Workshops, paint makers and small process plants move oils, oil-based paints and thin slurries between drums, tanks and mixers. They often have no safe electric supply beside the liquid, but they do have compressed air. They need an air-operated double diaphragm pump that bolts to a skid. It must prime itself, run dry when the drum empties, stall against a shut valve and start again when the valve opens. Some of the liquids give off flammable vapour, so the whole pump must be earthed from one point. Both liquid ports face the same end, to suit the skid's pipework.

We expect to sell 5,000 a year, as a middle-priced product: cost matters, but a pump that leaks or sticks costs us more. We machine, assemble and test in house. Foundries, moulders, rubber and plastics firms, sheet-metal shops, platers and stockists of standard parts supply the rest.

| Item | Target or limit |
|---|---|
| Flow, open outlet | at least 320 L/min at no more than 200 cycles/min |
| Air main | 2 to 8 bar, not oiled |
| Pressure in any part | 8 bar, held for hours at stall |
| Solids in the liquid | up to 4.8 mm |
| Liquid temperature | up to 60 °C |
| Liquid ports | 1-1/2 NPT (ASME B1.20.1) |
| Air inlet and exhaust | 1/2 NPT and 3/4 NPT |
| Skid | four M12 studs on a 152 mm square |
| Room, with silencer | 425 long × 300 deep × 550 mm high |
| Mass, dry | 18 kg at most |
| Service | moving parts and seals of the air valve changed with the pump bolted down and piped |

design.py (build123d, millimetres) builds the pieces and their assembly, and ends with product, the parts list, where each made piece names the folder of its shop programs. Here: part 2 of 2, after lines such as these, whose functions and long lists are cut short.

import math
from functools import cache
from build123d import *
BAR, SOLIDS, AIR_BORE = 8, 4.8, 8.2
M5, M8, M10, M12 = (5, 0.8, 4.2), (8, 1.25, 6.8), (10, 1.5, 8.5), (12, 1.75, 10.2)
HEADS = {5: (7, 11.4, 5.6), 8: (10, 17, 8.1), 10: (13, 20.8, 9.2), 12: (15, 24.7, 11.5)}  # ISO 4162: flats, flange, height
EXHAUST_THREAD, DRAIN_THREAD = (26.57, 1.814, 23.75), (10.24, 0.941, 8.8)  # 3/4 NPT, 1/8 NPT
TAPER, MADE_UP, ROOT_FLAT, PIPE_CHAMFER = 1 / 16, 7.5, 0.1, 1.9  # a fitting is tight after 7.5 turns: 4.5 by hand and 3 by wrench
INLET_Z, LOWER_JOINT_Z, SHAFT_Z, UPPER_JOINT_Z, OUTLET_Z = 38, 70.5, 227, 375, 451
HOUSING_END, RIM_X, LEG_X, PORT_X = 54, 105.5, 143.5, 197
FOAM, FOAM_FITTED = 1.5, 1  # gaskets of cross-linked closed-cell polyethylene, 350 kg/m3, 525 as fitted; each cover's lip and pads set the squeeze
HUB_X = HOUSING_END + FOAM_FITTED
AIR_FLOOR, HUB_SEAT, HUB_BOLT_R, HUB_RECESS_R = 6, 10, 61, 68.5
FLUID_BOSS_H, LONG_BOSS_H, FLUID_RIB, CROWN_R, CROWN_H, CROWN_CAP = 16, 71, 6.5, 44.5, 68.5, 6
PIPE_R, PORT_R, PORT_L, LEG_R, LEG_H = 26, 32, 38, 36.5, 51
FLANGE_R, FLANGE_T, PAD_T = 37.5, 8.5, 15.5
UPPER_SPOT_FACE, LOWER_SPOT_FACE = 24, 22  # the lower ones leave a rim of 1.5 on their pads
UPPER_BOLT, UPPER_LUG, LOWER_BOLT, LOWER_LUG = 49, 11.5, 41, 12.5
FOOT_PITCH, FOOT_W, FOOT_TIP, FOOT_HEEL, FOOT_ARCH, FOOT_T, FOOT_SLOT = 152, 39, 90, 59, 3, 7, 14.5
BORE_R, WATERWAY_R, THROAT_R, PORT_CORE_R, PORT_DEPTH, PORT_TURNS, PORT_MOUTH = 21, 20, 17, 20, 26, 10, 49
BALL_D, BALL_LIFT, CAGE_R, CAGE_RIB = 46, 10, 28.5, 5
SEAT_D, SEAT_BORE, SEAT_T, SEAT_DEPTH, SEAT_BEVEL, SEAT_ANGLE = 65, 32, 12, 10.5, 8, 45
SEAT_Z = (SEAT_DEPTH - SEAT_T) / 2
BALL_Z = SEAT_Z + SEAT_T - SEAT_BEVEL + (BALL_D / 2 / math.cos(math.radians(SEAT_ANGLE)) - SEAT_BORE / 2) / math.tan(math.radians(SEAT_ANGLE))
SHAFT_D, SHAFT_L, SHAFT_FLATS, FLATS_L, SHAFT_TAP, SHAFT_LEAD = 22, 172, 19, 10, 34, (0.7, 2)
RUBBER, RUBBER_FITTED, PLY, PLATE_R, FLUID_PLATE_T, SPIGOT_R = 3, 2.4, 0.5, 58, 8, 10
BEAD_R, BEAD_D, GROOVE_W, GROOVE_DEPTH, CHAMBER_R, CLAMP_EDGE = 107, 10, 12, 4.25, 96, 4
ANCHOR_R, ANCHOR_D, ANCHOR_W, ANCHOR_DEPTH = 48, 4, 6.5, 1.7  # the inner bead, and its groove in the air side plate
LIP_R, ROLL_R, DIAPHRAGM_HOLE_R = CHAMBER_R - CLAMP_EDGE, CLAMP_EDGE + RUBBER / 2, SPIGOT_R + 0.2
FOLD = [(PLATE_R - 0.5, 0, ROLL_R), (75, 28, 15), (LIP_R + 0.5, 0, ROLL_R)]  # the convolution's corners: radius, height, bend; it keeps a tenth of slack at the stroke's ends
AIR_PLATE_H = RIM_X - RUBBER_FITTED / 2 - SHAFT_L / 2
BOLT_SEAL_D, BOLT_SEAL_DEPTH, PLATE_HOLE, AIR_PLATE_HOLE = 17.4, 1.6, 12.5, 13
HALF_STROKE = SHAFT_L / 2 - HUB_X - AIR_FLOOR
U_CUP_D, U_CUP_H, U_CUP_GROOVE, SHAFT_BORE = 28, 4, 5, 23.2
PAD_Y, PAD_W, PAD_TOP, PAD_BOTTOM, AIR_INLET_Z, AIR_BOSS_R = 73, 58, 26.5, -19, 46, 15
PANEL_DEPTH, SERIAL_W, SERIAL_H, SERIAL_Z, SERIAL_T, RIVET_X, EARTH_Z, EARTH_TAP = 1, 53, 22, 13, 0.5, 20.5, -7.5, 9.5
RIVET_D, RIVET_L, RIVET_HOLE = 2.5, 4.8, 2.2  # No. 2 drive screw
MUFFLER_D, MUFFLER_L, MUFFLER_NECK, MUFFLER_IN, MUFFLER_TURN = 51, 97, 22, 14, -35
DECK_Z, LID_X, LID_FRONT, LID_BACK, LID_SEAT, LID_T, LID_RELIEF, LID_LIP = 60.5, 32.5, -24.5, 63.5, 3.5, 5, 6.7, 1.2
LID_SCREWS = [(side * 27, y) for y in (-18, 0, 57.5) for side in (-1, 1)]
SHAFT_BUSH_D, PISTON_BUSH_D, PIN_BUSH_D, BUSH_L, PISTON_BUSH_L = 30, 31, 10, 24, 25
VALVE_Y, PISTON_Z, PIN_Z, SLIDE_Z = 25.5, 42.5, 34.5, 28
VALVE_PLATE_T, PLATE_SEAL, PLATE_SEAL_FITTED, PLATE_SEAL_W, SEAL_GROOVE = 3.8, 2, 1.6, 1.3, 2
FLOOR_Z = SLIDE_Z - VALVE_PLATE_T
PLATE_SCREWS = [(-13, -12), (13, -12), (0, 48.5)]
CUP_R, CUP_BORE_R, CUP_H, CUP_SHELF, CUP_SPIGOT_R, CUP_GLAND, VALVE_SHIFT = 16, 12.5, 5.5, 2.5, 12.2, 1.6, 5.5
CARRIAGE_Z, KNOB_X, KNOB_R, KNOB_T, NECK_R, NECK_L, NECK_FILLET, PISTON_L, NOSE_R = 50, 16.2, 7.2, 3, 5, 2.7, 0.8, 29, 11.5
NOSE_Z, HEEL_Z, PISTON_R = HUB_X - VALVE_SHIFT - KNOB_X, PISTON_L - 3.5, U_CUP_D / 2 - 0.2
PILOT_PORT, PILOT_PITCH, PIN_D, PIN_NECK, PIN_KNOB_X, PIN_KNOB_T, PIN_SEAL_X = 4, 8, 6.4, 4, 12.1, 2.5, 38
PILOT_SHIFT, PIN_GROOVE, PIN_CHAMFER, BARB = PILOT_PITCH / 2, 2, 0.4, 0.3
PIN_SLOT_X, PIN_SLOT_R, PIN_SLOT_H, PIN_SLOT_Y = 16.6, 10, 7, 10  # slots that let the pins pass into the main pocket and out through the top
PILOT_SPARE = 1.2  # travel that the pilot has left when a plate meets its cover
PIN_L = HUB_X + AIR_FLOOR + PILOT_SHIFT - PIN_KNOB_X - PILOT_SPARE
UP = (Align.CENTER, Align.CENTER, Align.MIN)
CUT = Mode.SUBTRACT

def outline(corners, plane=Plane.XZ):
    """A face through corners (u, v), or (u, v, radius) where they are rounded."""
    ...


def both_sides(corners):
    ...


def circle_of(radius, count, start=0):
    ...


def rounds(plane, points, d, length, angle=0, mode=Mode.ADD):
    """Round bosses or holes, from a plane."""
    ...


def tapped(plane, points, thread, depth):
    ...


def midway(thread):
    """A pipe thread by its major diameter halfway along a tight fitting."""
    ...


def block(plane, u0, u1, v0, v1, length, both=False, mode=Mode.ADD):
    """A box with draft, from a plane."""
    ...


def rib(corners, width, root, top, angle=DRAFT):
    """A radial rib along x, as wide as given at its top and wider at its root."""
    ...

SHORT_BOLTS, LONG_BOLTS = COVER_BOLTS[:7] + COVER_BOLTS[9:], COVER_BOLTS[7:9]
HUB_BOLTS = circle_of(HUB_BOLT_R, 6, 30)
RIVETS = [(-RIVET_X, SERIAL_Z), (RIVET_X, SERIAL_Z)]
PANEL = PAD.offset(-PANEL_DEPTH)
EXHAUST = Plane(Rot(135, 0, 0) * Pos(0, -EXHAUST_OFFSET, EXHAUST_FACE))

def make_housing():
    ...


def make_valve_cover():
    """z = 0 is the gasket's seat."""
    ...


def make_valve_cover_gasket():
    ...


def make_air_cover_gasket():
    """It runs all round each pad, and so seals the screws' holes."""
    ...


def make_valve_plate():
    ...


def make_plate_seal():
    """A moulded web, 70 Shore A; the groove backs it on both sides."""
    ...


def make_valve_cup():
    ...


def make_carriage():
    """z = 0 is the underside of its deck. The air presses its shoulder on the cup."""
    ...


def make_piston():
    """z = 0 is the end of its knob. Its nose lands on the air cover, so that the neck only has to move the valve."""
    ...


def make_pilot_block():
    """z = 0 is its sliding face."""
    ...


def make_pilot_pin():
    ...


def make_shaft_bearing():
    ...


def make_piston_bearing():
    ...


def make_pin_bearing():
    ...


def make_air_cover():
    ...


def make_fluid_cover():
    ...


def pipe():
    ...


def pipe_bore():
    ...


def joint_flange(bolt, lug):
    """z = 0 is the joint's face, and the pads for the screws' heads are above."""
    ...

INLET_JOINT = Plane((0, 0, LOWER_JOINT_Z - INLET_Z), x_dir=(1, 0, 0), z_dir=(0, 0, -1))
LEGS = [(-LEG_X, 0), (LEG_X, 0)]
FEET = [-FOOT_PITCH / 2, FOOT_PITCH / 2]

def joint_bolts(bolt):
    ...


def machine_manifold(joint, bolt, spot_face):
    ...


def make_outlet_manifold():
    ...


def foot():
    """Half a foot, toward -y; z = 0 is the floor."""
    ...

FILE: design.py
@cache
def inlet_body():
    with BuildPart() as leg:
        add(joint_flange(LOWER_BOLT, LOWER_LUG))
        block(Plane.XZ, -PIPE_R - 0.5, PIPE_R + 0.5, 1, LOWER_JOINT_Z - INLET_Z + 1, PIPE_R + 1.5, both=True)
    with BuildPart() as body:
        add(pipe())
        with Locations(INLET_JOINT), Locations(*LEGS):
            add(leg.part)
        block(Plane.XZ, PORT_X - PORT_L - 1.5, PORT_X - PORT_L + 8, 1, LOWER_JOINT_Z - INLET_Z - 4, PORT_R - 0.5, both=True)  # web from the port up to the flange
        with Locations(*[Location((x, 0, -INLET_Z), (0, 0, turn)) for x in FEET for turn in (0, 180)]):
            add(foot())
    return body.part


@cache
def foot_hollows():
    """The feet are hollow underneath."""
    with BuildPart() as hollows:
        for x in FEET:
            roof = both_sides([(FOOT_HEEL - 4, -INLET_Z - 3), (FOOT_HEEL - 5, 20 - INLET_Z, 3), (PIPE_R - 4, -6)])
            extrude(outline(roof, Plane.YZ.offset(x)), FOOT_W / 2, both=True)
        walls = [outline([(x - 14, -INLET_Z - 3), (x + 14, -INLET_Z - 3), (x + 12, 0), (x - 12, 0)]) for x in FEET]
        extrude([face for wall in walls for face in wall.faces()], FOOT_HEEL, both=True, mode=Mode.INTERSECT)
        add(pipe(), mode=CUT)
    return hollows.part


@cache
def inlet_room():
    with BuildPart() as room:
        add(pipe_bore())
        rounds(Plane.XY, LEGS, 2 * THROAT_R, LOWER_JOINT_Z - INLET_Z + 5)
    return room.part


def make_inlet_manifold():
    with BuildPart() as manifold:
        add(inlet_body())
        add([inlet_room(), foot_hollows()], mode=CUT)
        machine_manifold(INLET_JOINT, LOWER_BOLT, LOWER_SPOT_FACE)
        split(bisect_by=Plane.XY.offset(-INLET_Z))
    return manifold.part


# Shaft, diaphragms and checks


def make_shaft():
    r, half, (step, lead) = SHAFT_D / 2, SHAFT_L / 2, SHAFT_LEAD
    with BuildPart() as shaft:
        revolve(outline([(0, -half), (r - step, -half), (r, lead - half), (r, half - lead), (r - step, half), (0, half)]))
        for end in (Plane.XY.offset(half), Plane.XY.offset(-half).reverse()):
            tapped(end, [(0, 0)], M12, SHAFT_TAP)
        with Locations((0, 0, half - FLATS_L)), GridLocations(0, SHAFT_FLATS + r, 1, 2):
            Box(SHAFT_D, r, FLATS_L, align=UP, mode=CUT)
    return shaft.part


def folded(thickness):
    """The diaphragm's web, from its hole to the middle of the rim bead."""
    with BuildPart() as web:
        with BuildSketch(Plane.XZ):
            with BuildLine():
                FilletPolyline((4, 0), *[corner[:2] for corner in FOLD], (BEAD_R + 1, 0), radius=[corner[2] for corner in FOLD])
                offset(amount=thickness / 2)
            make_face()
        revolve()
        Cylinder(BEAD_R, 2 * BEAD_R, mode=Mode.INTERSECT)
        Hole(DIAPHRAGM_HOLE_R)
    return web.part


def make_diaphragm_ply():
    """Woven nylon, 100 N/mm each way, which carries the pressure from bead to bead."""
    return folded(PLY)


def make_diaphragm():
    with BuildPart() as diaphragm:
        with BuildSketch(Plane.XZ):
            for at, d in (((BEAD_R, 0), BEAD_D), ((ANCHOR_R, -RUBBER / 2), ANCHOR_D)):
                with Locations(at):
                    Circle(d / 2)
        revolve()
        add(folded(RUBBER))
        add(make_diaphragm_ply(), mode=CUT)
    return diaphragm.part


def make_air_plate():
    """z = 0 bears on the shaft. The spigot meets the fluid side plate, so the bolt clamps metal; the groove holds and squeezes the diaphragm's inner bead."""
    top, wall, spigot = AIR_PLATE_H, 4.5, AIR_PLATE_H + RUBBER_FITTED
    inner, outer = ANCHOR_R - ANCHOR_W / 2, ANCHOR_R + ANCHOR_W / 2
    groove = [(outer, top, 0.5), (outer - 0.2, top - ANCHOR_DEPTH, 1), (inner + 0.2, top - ANCHOR_DEPTH, 1), (inner, top, 0.5)]
    dish = [(AIR_PLATE_HOLE / 2, 0), (39, 0, 3), (45, top - wall - 0.5, 2), (PLATE_R, top - wall - 0.5), (PLATE_R - 0.1, top, CLAMP_EDGE), *groove, (42.5, top, 1), (36.5, wall, 2),
            (12.5, wall, 1.5), (12, top, 1), (SPIGOT_R, top), (SPIGOT_R - 0.1, spigot), (AIR_PLATE_HOLE / 2, spigot)]
    with BuildPart() as plate:
        revolve(outline(dish))
        with PolarLocations(0, 12):
            add(rib([(10, 2), (38, 2), (43, top - 1.5), (10, top - 1.5)], 2.5, 2, top - 1.5, 3))
    return plate.part


def make_fluid_plate():
    top, recess = FLUID_PLATE_T, FLUID_PLATE_T - BOLT_SEAL_DEPTH
    with BuildPart() as plate:
        revolve(outline([(PLATE_HOLE / 2, 0), (PLATE_R, 0, CLAMP_EDGE), (PLATE_R, top), (BOLT_SEAL_D / 2, top), (BOLT_SEAL_D / 2, recess), (PLATE_HOLE / 2, recess)]))
    return plate.part


def make_ball_seat():
    bore, r = SEAT_BORE / 2, SEAT_D / 2 - 0.2
    with BuildPart() as seat:
        revolve(outline([(bore, 0, 0.5), (r, 0, 1), (r, SEAT_T, 1), (bore + SEAT_BEVEL * math.tan(math.radians(SEAT_ANGLE)), SEAT_T, 1), (bore, SEAT_T - SEAT_BEVEL)]))
    return seat.part


def make_serial_plate():
    with BuildPart() as plate:
        with BuildSketch():
            RectangleRounded(SERIAL_W, SERIAL_H, 2)
            with GridLocations(2 * RIVET_X, 0, 2, 1):
                Circle(RIVET_D / 2 + 0.15, mode=CUT)
        extrude(amount=SERIAL_T)
    return plate.part


# Bought parts


def flange_screw(thread, length, drive=None, head=None):
    d, pitch, _ = thread
    flats, flange, height = head or HEADS[d]
    with BuildPart() as screw:
        with BuildSketch():
            RegularPolygon(flats / 2, 6, major_radius=False)
        extrude(amount=height)
        Cone(0.475 * flats + 1.7 * height, 0.475 * flats, height, align=UP, mode=Mode.INTERSECT)
        revolve(outline([(0, -length), (d / 2 - 0.6 * pitch, -length), (d / 2, 0.6 * pitch - length), (d / 2, 0), (flange / 2, 0), (flange / 2, 0.16 * d), (flats / 2, 0.28 * d), (0, 0.28 * d)]))
        if drive:
            extrude(outline(drive, Plane.XY.offset(height)), -2, mode=CUT)
    return screw.part


def make_drive_screw():
    with BuildPart() as screw:
        revolve(outline([(0, -RIVET_L), (1.05, -RIVET_L), (RIVET_D / 2, 0.8 - RIVET_L), (RIVET_D / 2, 0), (2.05, 0), (2.05, 1.7, 1.6), (0, 1.7)]))
    return screw.part


def o_ring(bore, cord):
    with BuildPart() as ring:
        Torus((bore + cord) / 2, cord / 2)
    return ring.part


def make_check_ball():
    with BuildPart() as ball:
        Sphere(BALL_D / 2)
    return ball.part


def make_u_cup():
    """The heel is at z = 0; the lips open upward, and are drawn unsqueezed."""
    a, b, h = SHAFT_D / 2, U_CUP_D / 2, U_CUP_H
    with BuildPart() as cup:
        revolve(outline([(a + 0.1, 0), (b - 0.1, 0), (b - 0.1, h / 2), (b + 0.25, h - 0.7), (b - 0.1, h), (b - 0.7, h), ((a + b) / 2, h / 2, 0.3), (a + 0.7, h), (a + 0.1, h), (a - 0.25, h - 0.7), (a + 0.1, h / 2)]))
    return cup.part


def make_muffler():
    """z = 0 is the face of its port."""
    r, neck, start = MUFFLER_D / 2, EXHAUST_THREAD[0] / 2 - ROOT_FLAT, MUFFLER_NECK - MUFFLER_IN
    tip = neck - MUFFLER_IN * TAPER / 2
    end = start + MUFFLER_L
    with BuildPart() as muffler:
        revolve(outline([(neck - 3.5, -MUFFLER_IN), (tip, -MUFFLER_IN), (neck, 0), (neck, start), (r, start, 1.5), (r, end, 1.5), (r - 3, end), (r - 3, end - 1.5), (0, end - 1.5), (0, end - 4.5), (r - 3.5, end - 4.5), (r - 3.5, start + 12), (neck - 3.5, start + 12)]))
        with Locations((0, 0, start + 5)), GridLocations(0, 2 * r + 5, 1, 2):  # flats for a spanner
            Box(MUFFLER_D, 10, 5.5, align=UP, mode=CUT)
        with Locations(*[(0, 0, end - 20 - 17.7 * k) for k in range(4)]), GridLocations(2 * r + 24, 0, 2, 1):
            Box(2 * r, MUFFLER_D, 3, mode=CUT)
        rounds(Plane.XY.offset(end - 4.5), [(0, 0)], MUFFLER_D - 11, 19.5 - MUFFLER_L)  # porous filling
    return muffler.part


if __name__ == "__main__":
    centre = Pos(0, 0, SHAFT_Z)
    sides = [centre * Rot(0, 0, turn) * Plane.YZ.location for turn in (180, 0)]  # z runs outward along the shaft

    valve, pilot = Pos(-VALVE_SHIFT, VALVE_Y, 0), Pos(-PILOT_SHIFT, 0, 0)
    joints = [(x, z) for z in (LOWER_JOINT_Z, UPPER_JOINT_Z) for x, _ in LEGS]
    outer_plate = RIM_X + RUBBER_FITTED / 2
    bolt_head = outer_plate + FLUID_PLATE_T
    foam = (FOAM_FITTED - FOAM) / 2

    def pair(part, x, shift=Pos(), flip=False):
        return [shift * side * Pos(0, 0, x) * Rot(180 * flip, 0, 0) * part for side in sides]

    def around(part, points, x):
        return [side * Pos(*point, x) * part for side in sides for point in points]

    star = [point for pair_ in zip(circle_of(2, 6), circle_of(1.35, 6, 30)) for point in pair_]
    screw_m5, screw_m10 = flange_screw(M5, 12, star), flange_screw(M10, 35)
    earth_screw = flange_screw(M5, 8, both_sides([(5, -0.6), (5, 0.6)]), (7, 9.5, 4.5))
    u_cup, seat, ball, drive_screw = make_u_cup(), make_ball_seat(), make_check_ball(), make_drive_screw()
    assembly = Compound(children=[
        centre * make_housing(),  # Centre housing-1
        *pair(u_cup, HOUSING_END - BUSH_L - U_CUP_GROOVE),  # Shaft U-cup
        *pair(make_shaft_bearing(), HOUSING_END - BUSH_L),  # Shaft bearing
        *pair(make_piston_bearing(), HOUSING_END - PISTON_BUSH_L, Pos(0, VALVE_Y, PISTON_Z)),  # Piston bearing
        *pair(make_pin_bearing(), HOUSING_END - BUSH_L, Pos(0, 0, PIN_Z)),  # Pin bearing
        centre * Pos(0, 0, FLOOR_Z + (PLATE_SEAL_FITTED - PLATE_SEAL) / 2) * make_plate_seal(),  # Plate seal-1
        centre * Pos(0, 0, FLOOR_Z) * make_valve_plate(),  # Valve plate-1
        *[centre * Pos(*point, SLIDE_Z) * screw_m5 for point in PLATE_SCREWS],  # Valve screw
        *pair(make_pilot_pin(), PIN_KNOB_X, pilot * Pos(0, 0, PIN_Z)),  # Pilot pin
        *pair(o_ring(PIN_NECK, 1.5), PIN_SEAL_X, pilot * Pos(0, 0, PIN_Z)),  # Pin O-ring
        pilot * centre * Pos(0, 0, SLIDE_Z) * make_pilot_block(),  # Pilot block-1
        *pair(make_piston(), KNOB_X, valve * Pos(0, 0, PISTON_Z)),  # Actuator piston
        *pair(u_cup, KNOB_X + HEEL_Z, valve * Pos(0, 0, PISTON_Z), flip=True),  # Piston U-cup
        valve * centre * Pos(0, 0, SLIDE_Z) * make_valve_cup(),  # Valve cup-1
        valve * centre * Pos(0, 0, SLIDE_Z + CUP_SHELF + 1.1) * o_ring(24, 2),  # Cup O-ring-1
        valve * centre * Pos(0, 0, CARRIAGE_Z) * make_carriage(),  # Valve carriage-1
        centre * Pos(0, 0, DECK_Z + foam) * make_valve_cover_gasket(),  # Valve cover gasket-1
        centre * Pos(0, 0, DECK_Z + FOAM_FITTED) * make_valve_cover(),  # Valve cover-1
        *[centre * Pos(*point, DECK_Z + FOAM_FITTED + LID_SEAT) * screw_m5 for point in LID_SCREWS],  # Valve screw
        *pair(make_air_cover_gasket(), HOUSING_END + foam),  # Air cover gasket
        *pair(make_air_cover(), HUB_X),  # Air cover
        *around(flange_screw(M8, 25), HUB_BOLTS, HUB_X + HUB_SEAT),  # Hub screw
        sides[1] * make_shaft(),  # Shaft-1
        *pair(make_air_plate(), SHAFT_L / 2),  # Air side plate
        *pair(make_diaphragm(), RIM_X),  # Diaphragm
        *pair(make_diaphragm_ply(), RIM_X),  # Diaphragm ply
        *pair(make_fluid_plate(), outer_plate),  # Fluid side plate
        *pair(o_ring(M12[0], 2), bolt_head - BOLT_SEAL_DEPTH / 2),  # Bolt O-ring
        *pair(flange_screw(M12, 55), bolt_head),  # Shaft bolt
        *pair(make_fluid_cover(), RIM_X),  # Fluid cover
        *around(screw_m10, SHORT_BOLTS, RIM_X + FLUID_BOSS_H),  # Cover screw
        *around(flange_screw(M10, 90), LONG_BOLTS, RIM_X + LONG_BOSS_H),  # Long cover screw
        *[Pos(x, 0, z + SEAT_Z) * seat for x, z in joints],  # Ball seat
        *[Pos(x, 0, z + BALL_Z) * ball for x, z in joints],  # Check ball
        Pos(0, 0, INLET_Z) * make_inlet_manifold(),  # Inlet manifold-1
        Pos(0, 0, OUTLET_Z) * make_outlet_manifold(),  # Outlet manifold-1
        *[Pos(*point, LOWER_JOINT_Z - PAD_T) * Rot(180, 0, 0) * screw_m10 for point in joint_bolts(LOWER_BOLT)],  # Manifold screw
        *[Pos(*point, UPPER_JOINT_Z + PAD_T) * screw_m10 for point in joint_bolts(UPPER_BOLT)],  # Manifold screw
        centre * EXHAUST.location * Rot(0, 0, MUFFLER_TURN) * make_muffler(),  # Muffler-1
        centre * PANEL.location * Pos(0, EARTH_Z) * earth_screw,  # Earthing screw-1
        centre * PANEL.location * Pos(0, SERIAL_Z) * make_serial_plate(),  # Serial plate-1
        *[centre * PANEL.location * Pos(*point, SERIAL_T) * drive_screw for point in RIVETS],  # Drive screw
    ])

    def made(name, material, finish, **more):
        return {name: {"folder": name.lower().replace(" ", "_"), "material": material, "finish": finish, **more}}

    def screw(name, bought, thread, length, material="steel, class 8.8", finish="zinc steel", **more):
        threads = [{"male": True, "d": thread[0], "pitch": thread[1], "from": [0, 0, 0], "to": [0, 0, -length], **more}]
        return {name: {"bought": bought, "material": material, "finish": finish, "threads": threads}}

    def seal(name, bought, material="rubber NBR", finish="black rubber"):
        return {name: {"bought": bought, "material": material, "finish": finish}}

    def both(*names):
        return [f"{name}-{n}" for name in names for n in (1, 2)]

    def copies(name, first, last):
        return [f"{name}-{n}" for n in range(first, last + 1)]

    def put(names, way, travel):
        return {"put": names, "from": way, "travel": travel}

    def from_ends(name, travel, each=1):
        return [put(copies(name, 1, each), LEFT, travel), put(copies(name, each + 1, 2 * each), RIGHT, travel)]

    def with_seal(name, ring, n, way):
        return {"group": f"{name} {n}", "steps": [{"put": [f"{name}-{n}"]}, put([f"{ring}-{n}"], way, 40)]}

    def cured(n):
        return {"group": f"Diaphragm {n}", "steps": [{"put": [f"Diaphragm ply-{n}"]}, {"put": [f"Diaphragm-{n}"], "in_place": "poured"}]}

    def through_top(shift):
        return [[shift, 0, 0], [0, PIN_SLOT_Y + 2, 0], [0, 0, 50]]

    def slide(name, moves, at, axis, ends):
        return {"name": name, "type": "slide", "on": "frame", "moves": moves, "at": at, "axis": axis, "range": ends, "holds_by": "load"}

    def lifts(*open_balls):
        return {f"lift {n}": BALL_LIFT * (n in open_balls) for n in range(1, 5)}

    def switch(valve, *open_balls):
        return {"move": {"valve": valve, **lifts(*open_balls)}, "seconds": 0.3}

    def stroke(way, seconds):
        """The last stretch pushes the pilot over."""
        return [{"move": {"stroke": way * (HALF_STROKE - 2 * PILOT_SHIFT + PILOT_SPARE)}, "seconds": seconds, "steady": True}, {"move": {"stroke": way * HALF_STROKE}, "seconds": 1, "steady": True}]

    def air(source, sink, valve):
        return {"of": "air", "bar": BAR, "in": source, "out": sink, "open": {"valve": valve}, "shut": {"valve": 2 * VALVE_SHIFT - valve}, "bore": AIR_BORE}

    pin_centre = PIN_KNOB_X + PIN_L / 2
    supply, exhaust = [0, 5 - PAD_Y, SHAFT_Z + AIR_INLET_Z], list(EXHAUST.from_local_coords((0, 0, -5)) + centre.position)
    left_chamber, right_chamber = ([side * (HUB_X + 15), 0, SHAFT_Z - 40] for side in (-1, 1))
    LEFT, RIGHT, FRONT, ABOVE, BELOW = [-1, 0, 0], [1, 0, 0], [0, -1, 0], [0, 0, 1], [0, 0, -1]
    die_cast, gravity_cast = ("aluminium A380", "aluminium"), ("aluminium A356", "aluminium")
    acetal, nitrile, stainless = ("acetal (POM)", "white plastic"), ("rubber NBR", "black rubber"), ("stainless steel 304", "stainless steel")
    conductive = ("acetal (POM), conductive", "black plastic")  # earths the shaft, the pilot pins and the valve carriage
    product = {
        "name": "Air-operated double diaphragm pump, 1-1/2 inch",
        "yearly": 5000,
        "pieces": {
            **made("Centre housing", *gravity_cast), **made("Air cover", *die_cast), **made("Valve cover", *die_cast),
            **made("Valve carriage", *die_cast), **made("Air side plate", *die_cast),
            **made("Fluid cover", *gravity_cast), **made("Inlet manifold", *gravity_cast), **made("Outlet manifold", *gravity_cast),
            **made("Shaft bearing", *conductive), **made("Piston bearing", *acetal), **made("Pin bearing", *acetal),
            **made("Actuator piston", *acetal), **made("Valve cup", *conductive), **made("Pilot block", *conductive),
            **made("Diaphragm", *nitrile), **made("Ball seat", *nitrile), **made("Plate seal", *nitrile), **made("Diaphragm ply", "fabric", "white fabric"),
            **made("Air cover gasket", "foam", "dark grey rubber"), **made("Valve cover gasket", "foam", "dark grey rubber"),
            **made("Shaft", *stainless), **made("Valve plate", *stainless), **made("Pilot pin", "stainless steel 303", "stainless steel"),
            **made("Fluid side plate", "structural steel S355", "zinc steel"), **made("Serial plate", "aluminium 5052-H32", "aluminium"),
            **screw("Valve screw", "hex flange screw M5 x 12, T20 recess, A2, with locking patch", M5, 12, *stainless),
            **screw("Hub screw", "hex flange screw M8 x 25, 10 across flats, with locking patch", M8, 25),
            **screw("Cover screw", "hex flange screw M10 x 35, 13 across flats, with locking patch", M10, 35),
            **screw("Manifold screw", "hex flange screw M10 x 35, 13 across flats, with locking patch", M10, 35),
            **screw("Long cover screw", "hex flange screw M10 x 90, 13 across flats, with locking patch", M10, 90),
            **screw("Shaft bolt", "hex flange bolt M12 x 55, A4, with locking patch", M12, 55, "stainless steel 316", "stainless steel"),
            **screw("Earthing screw", "slotted hex washer screw M5 x 8, A2", M5, 8, *stainless),
            **screw("Drive screw", "round head drive screw No. 2 x 3/16, type U", (RIVET_D, -0.8), RIVET_L, "steel, case-hardened"),
            **screw("Muffler", "pneumatic exhaust muffler 3/4 NPT", midway(EXHAUST_THREAD), MUFFLER_IN, "PP", "grey plastic", taper="1:16"),
            **seal("Check ball", "nitrile valve ball, 46 mm, ground"), **seal("Shaft U-cup", "nitrile U-cup 22 x 28 x 4"), **seal("Piston U-cup", "nitrile U-cup 22 x 28 x 4"),
            **seal("Pin O-ring", "ORING 4x1.5"), **seal("Cup O-ring", "ORING 24x2"), **seal("Bolt O-ring", "ORING 12x2"),
        },
        "bodies": {
            "frame": ["Centre housing-1"],
            "shaft": ["Shaft-1", *both("Air side plate", "Diaphragm", "Diaphragm ply", "Fluid side plate", "Bolt O-ring", "Shaft bolt")],
            "pilot slider": ["Pilot block-1", *both("Pilot pin", "Pin O-ring")],
            "main slider": ["Valve carriage-1", "Valve cup-1", "Cup O-ring-1", *both("Actuator piston", "Piston U-cup")],
            **{f"ball {n}": [f"Check ball-{n}"] for n in range(1, 5)},
        },
        "joins": [[bush, "Centre housing-1", "press"] for bush in both("Shaft bearing", "Piston bearing", "Pin bearing")] + [["Pilot block-1", pin, "snap"] for pin in both("Pilot pin")]
        + [[rubber, ply, "overmould"] for rubber, ply in zip(both("Diaphragm"), both("Diaphragm ply"))],
        "joints": [
            slide("stroke", "shaft", [0, 0, SHAFT_Z], RIGHT, [-HALF_STROKE, HALF_STROKE]),
            slide("pilot", "pilot slider", [0, 0, SHAFT_Z + PIN_Z], RIGHT, [0, 2 * PILOT_SHIFT]),
            slide("valve", "main slider", [0, VALVE_Y, SHAFT_Z + PISTON_Z], RIGHT, [0, 2 * VALVE_SHIFT]),
            *[slide(f"lift {n}", f"ball {n}", [x, 0, z + BALL_Z], ABOVE, [0, BALL_LIFT]) for n, (x, z) in enumerate(joints, 1)],
        ],
        "stops": [
            {"joint": "stroke", "at": HALF_STROKE, "between": ["Air side plate-1", "Air cover-1"]},
            {"joint": "stroke", "at": -HALF_STROKE, "between": ["Air side plate-2", "Air cover-2"]},
            *[{"joint": "pilot", "at": at, "between": ["Pilot block-1", "Centre housing-1"]} for at in (0, 2 * PILOT_SHIFT)],
            *[{"joint": "valve", "at": at, "between": [f"Actuator piston-{n}", f"Air cover-{n}"]} for n, at in ((1, 0), (2, 2 * VALVE_SHIFT))],
            *[{"joint": f"lift {n}", "at": 0, "between": [f"Check ball-{n}", f"Ball seat-{n}"]} for n in range(1, 5)],
            *[{"joint": f"lift {n}", "at": BALL_LIFT, "between": [f"Check ball-{n}", cage]} for n, cage in enumerate(both("Fluid cover") + 2 * ["Outlet manifold-1"], 1)],
        ],
        "followers": [{"joint": "pilot", "between": ["Pilot pin-1", *both("Air side plate")], "pushed": True}],  # each plate strikes its own pin, and air takes the pilot on to its stop
        "slings": [[diaphragm, "frame", "shaft"] for diaphragm in both("Diaphragm", "Diaphragm ply")],
        "order": [
            {"put": ["Centre housing-1"]},
            *from_ends("Shaft U-cup", 40), *from_ends("Shaft bearing", 30), *from_ends("Piston bearing", 30), *from_ends("Pin bearing", 30),
            with_seal("Valve plate", "Plate seal", 1, BELOW), put(["@Valve plate 1"], ABOVE, 50), put(copies("Valve screw", 1, 3), ABOVE, 60),
            with_seal("Pilot pin", "Pin O-ring", 1, LEFT), {"put": ["@Pilot pin 1"], "path": through_top(pin_centre + PILOT_SHIFT)},
            with_seal("Pilot pin", "Pin O-ring", 2, RIGHT), {"put": ["@Pilot pin 2"], "path": through_top(PILOT_SHIFT - pin_centre), "aside": {name: [-11, 0, 0] for name in ("Pilot pin-1", "Pin O-ring-1")}},
            with_seal("Actuator piston", "Piston U-cup", 1, RIGHT), {"put": ["@Actuator piston 1"], "path": [[32, 0, 0], [0, 0, 50]]},
            with_seal("Actuator piston", "Piston U-cup", 2, LEFT), {"put": ["@Actuator piston 2"], "path": [[-22, 0, 0], [0, 0, 50]]},
            {"group": "slide valve", "steps": [{"put": ["Valve carriage-1"]}, put(["Cup O-ring-1"], BELOW, 20), put(["Valve cup-1"], BELOW, 20)]},
            *[put([name], ABOVE, 50) for name in ("Pilot block-1", "@slide valve", "Valve cover gasket-1", "Valve cover-1")],
            put(copies("Valve screw", 4, 9), ABOVE, 30),
            *from_ends("Air cover gasket", 30), *from_ends("Air cover", 30), *from_ends("Hub screw", 70, 6),
            put(["Shaft-1"], RIGHT, 200),
            *from_ends("Air side plate", 30), cured(1), put(["@Diaphragm 1"], LEFT, 30), cured(2), put(["@Diaphragm 2"], RIGHT, 30),
            *from_ends("Fluid side plate", 30), *from_ends("Bolt O-ring", 20), *from_ends("Shaft bolt", 70),
            *from_ends("Fluid cover", 40), *from_ends("Cover screw", 70, 8), *from_ends("Long cover screw", 100, 2),
            put(both("Check ball"), BELOW, 50), put(both("Ball seat"), BELOW, 20), put(["Inlet manifold-1"], BELOW, 20), put(copies("Manifold screw", 1, 4), BELOW, 70),
            put(copies("Ball seat", 3, 4), ABOVE, 20), put(copies("Check ball", 3, 4), ABOVE, 30), put(["Outlet manifold-1"], ABOVE, 50), put(copies("Manifold screw", 5, 8), ABOVE, 50),
            put(["Muffler-1"], list(EXHAUST.z_dir), 30), put(["Earthing screw-1"], FRONT, 20), put(["Serial plate-1"], FRONT, 10), put(both("Drive screw"), FRONT, 10),
        ],
        "show": [switch(0, 1, 4), *stroke(1, 0.7), switch(2 * VALVE_SHIFT, 2, 3), *stroke(-1, 1.6), switch(0, 1, 4), {"move": {"stroke": 0}, "seconds": 0.9}, switch(0)],
        "spec": {
            "size": [383, 265, 484], "grams": 15200,
            "mates": [["Inlet manifold-1", "NPT 1-1/2"], ["Outlet manifold-1", "NPT 1-1/2"], ["Centre housing-1", "NPT 1/2"], ["Centre housing-1", "NPT 3/4"],
                      ["Inlet manifold-1", f"holes {FOOT_PITCH}"]],  # the feet have open slots
            "loads": [{"in": name, "bar": BAR} for name in ("Centre housing-1", "Inlet manifold-1", "Outlet manifold-1", *both("Air cover", "Fluid cover"))],
            "flows": [
                {"of": "water", "bar": BAR, "in": [PORT_X - 5, 0, INLET_Z], "out": [PORT_X - 5, 0, OUTLET_Z], "open": lifts(1, 2, 3, 4), "shut": lifts(), "bore": SOLIDS},
                air(supply, right_chamber, 0), air(left_chamber, exhaust, 0),
                air(supply, left_chamber, 2 * VALVE_SHIFT), air(right_chamber, exhaust, 2 * VALVE_SHIFT),
            ],
        },
    }
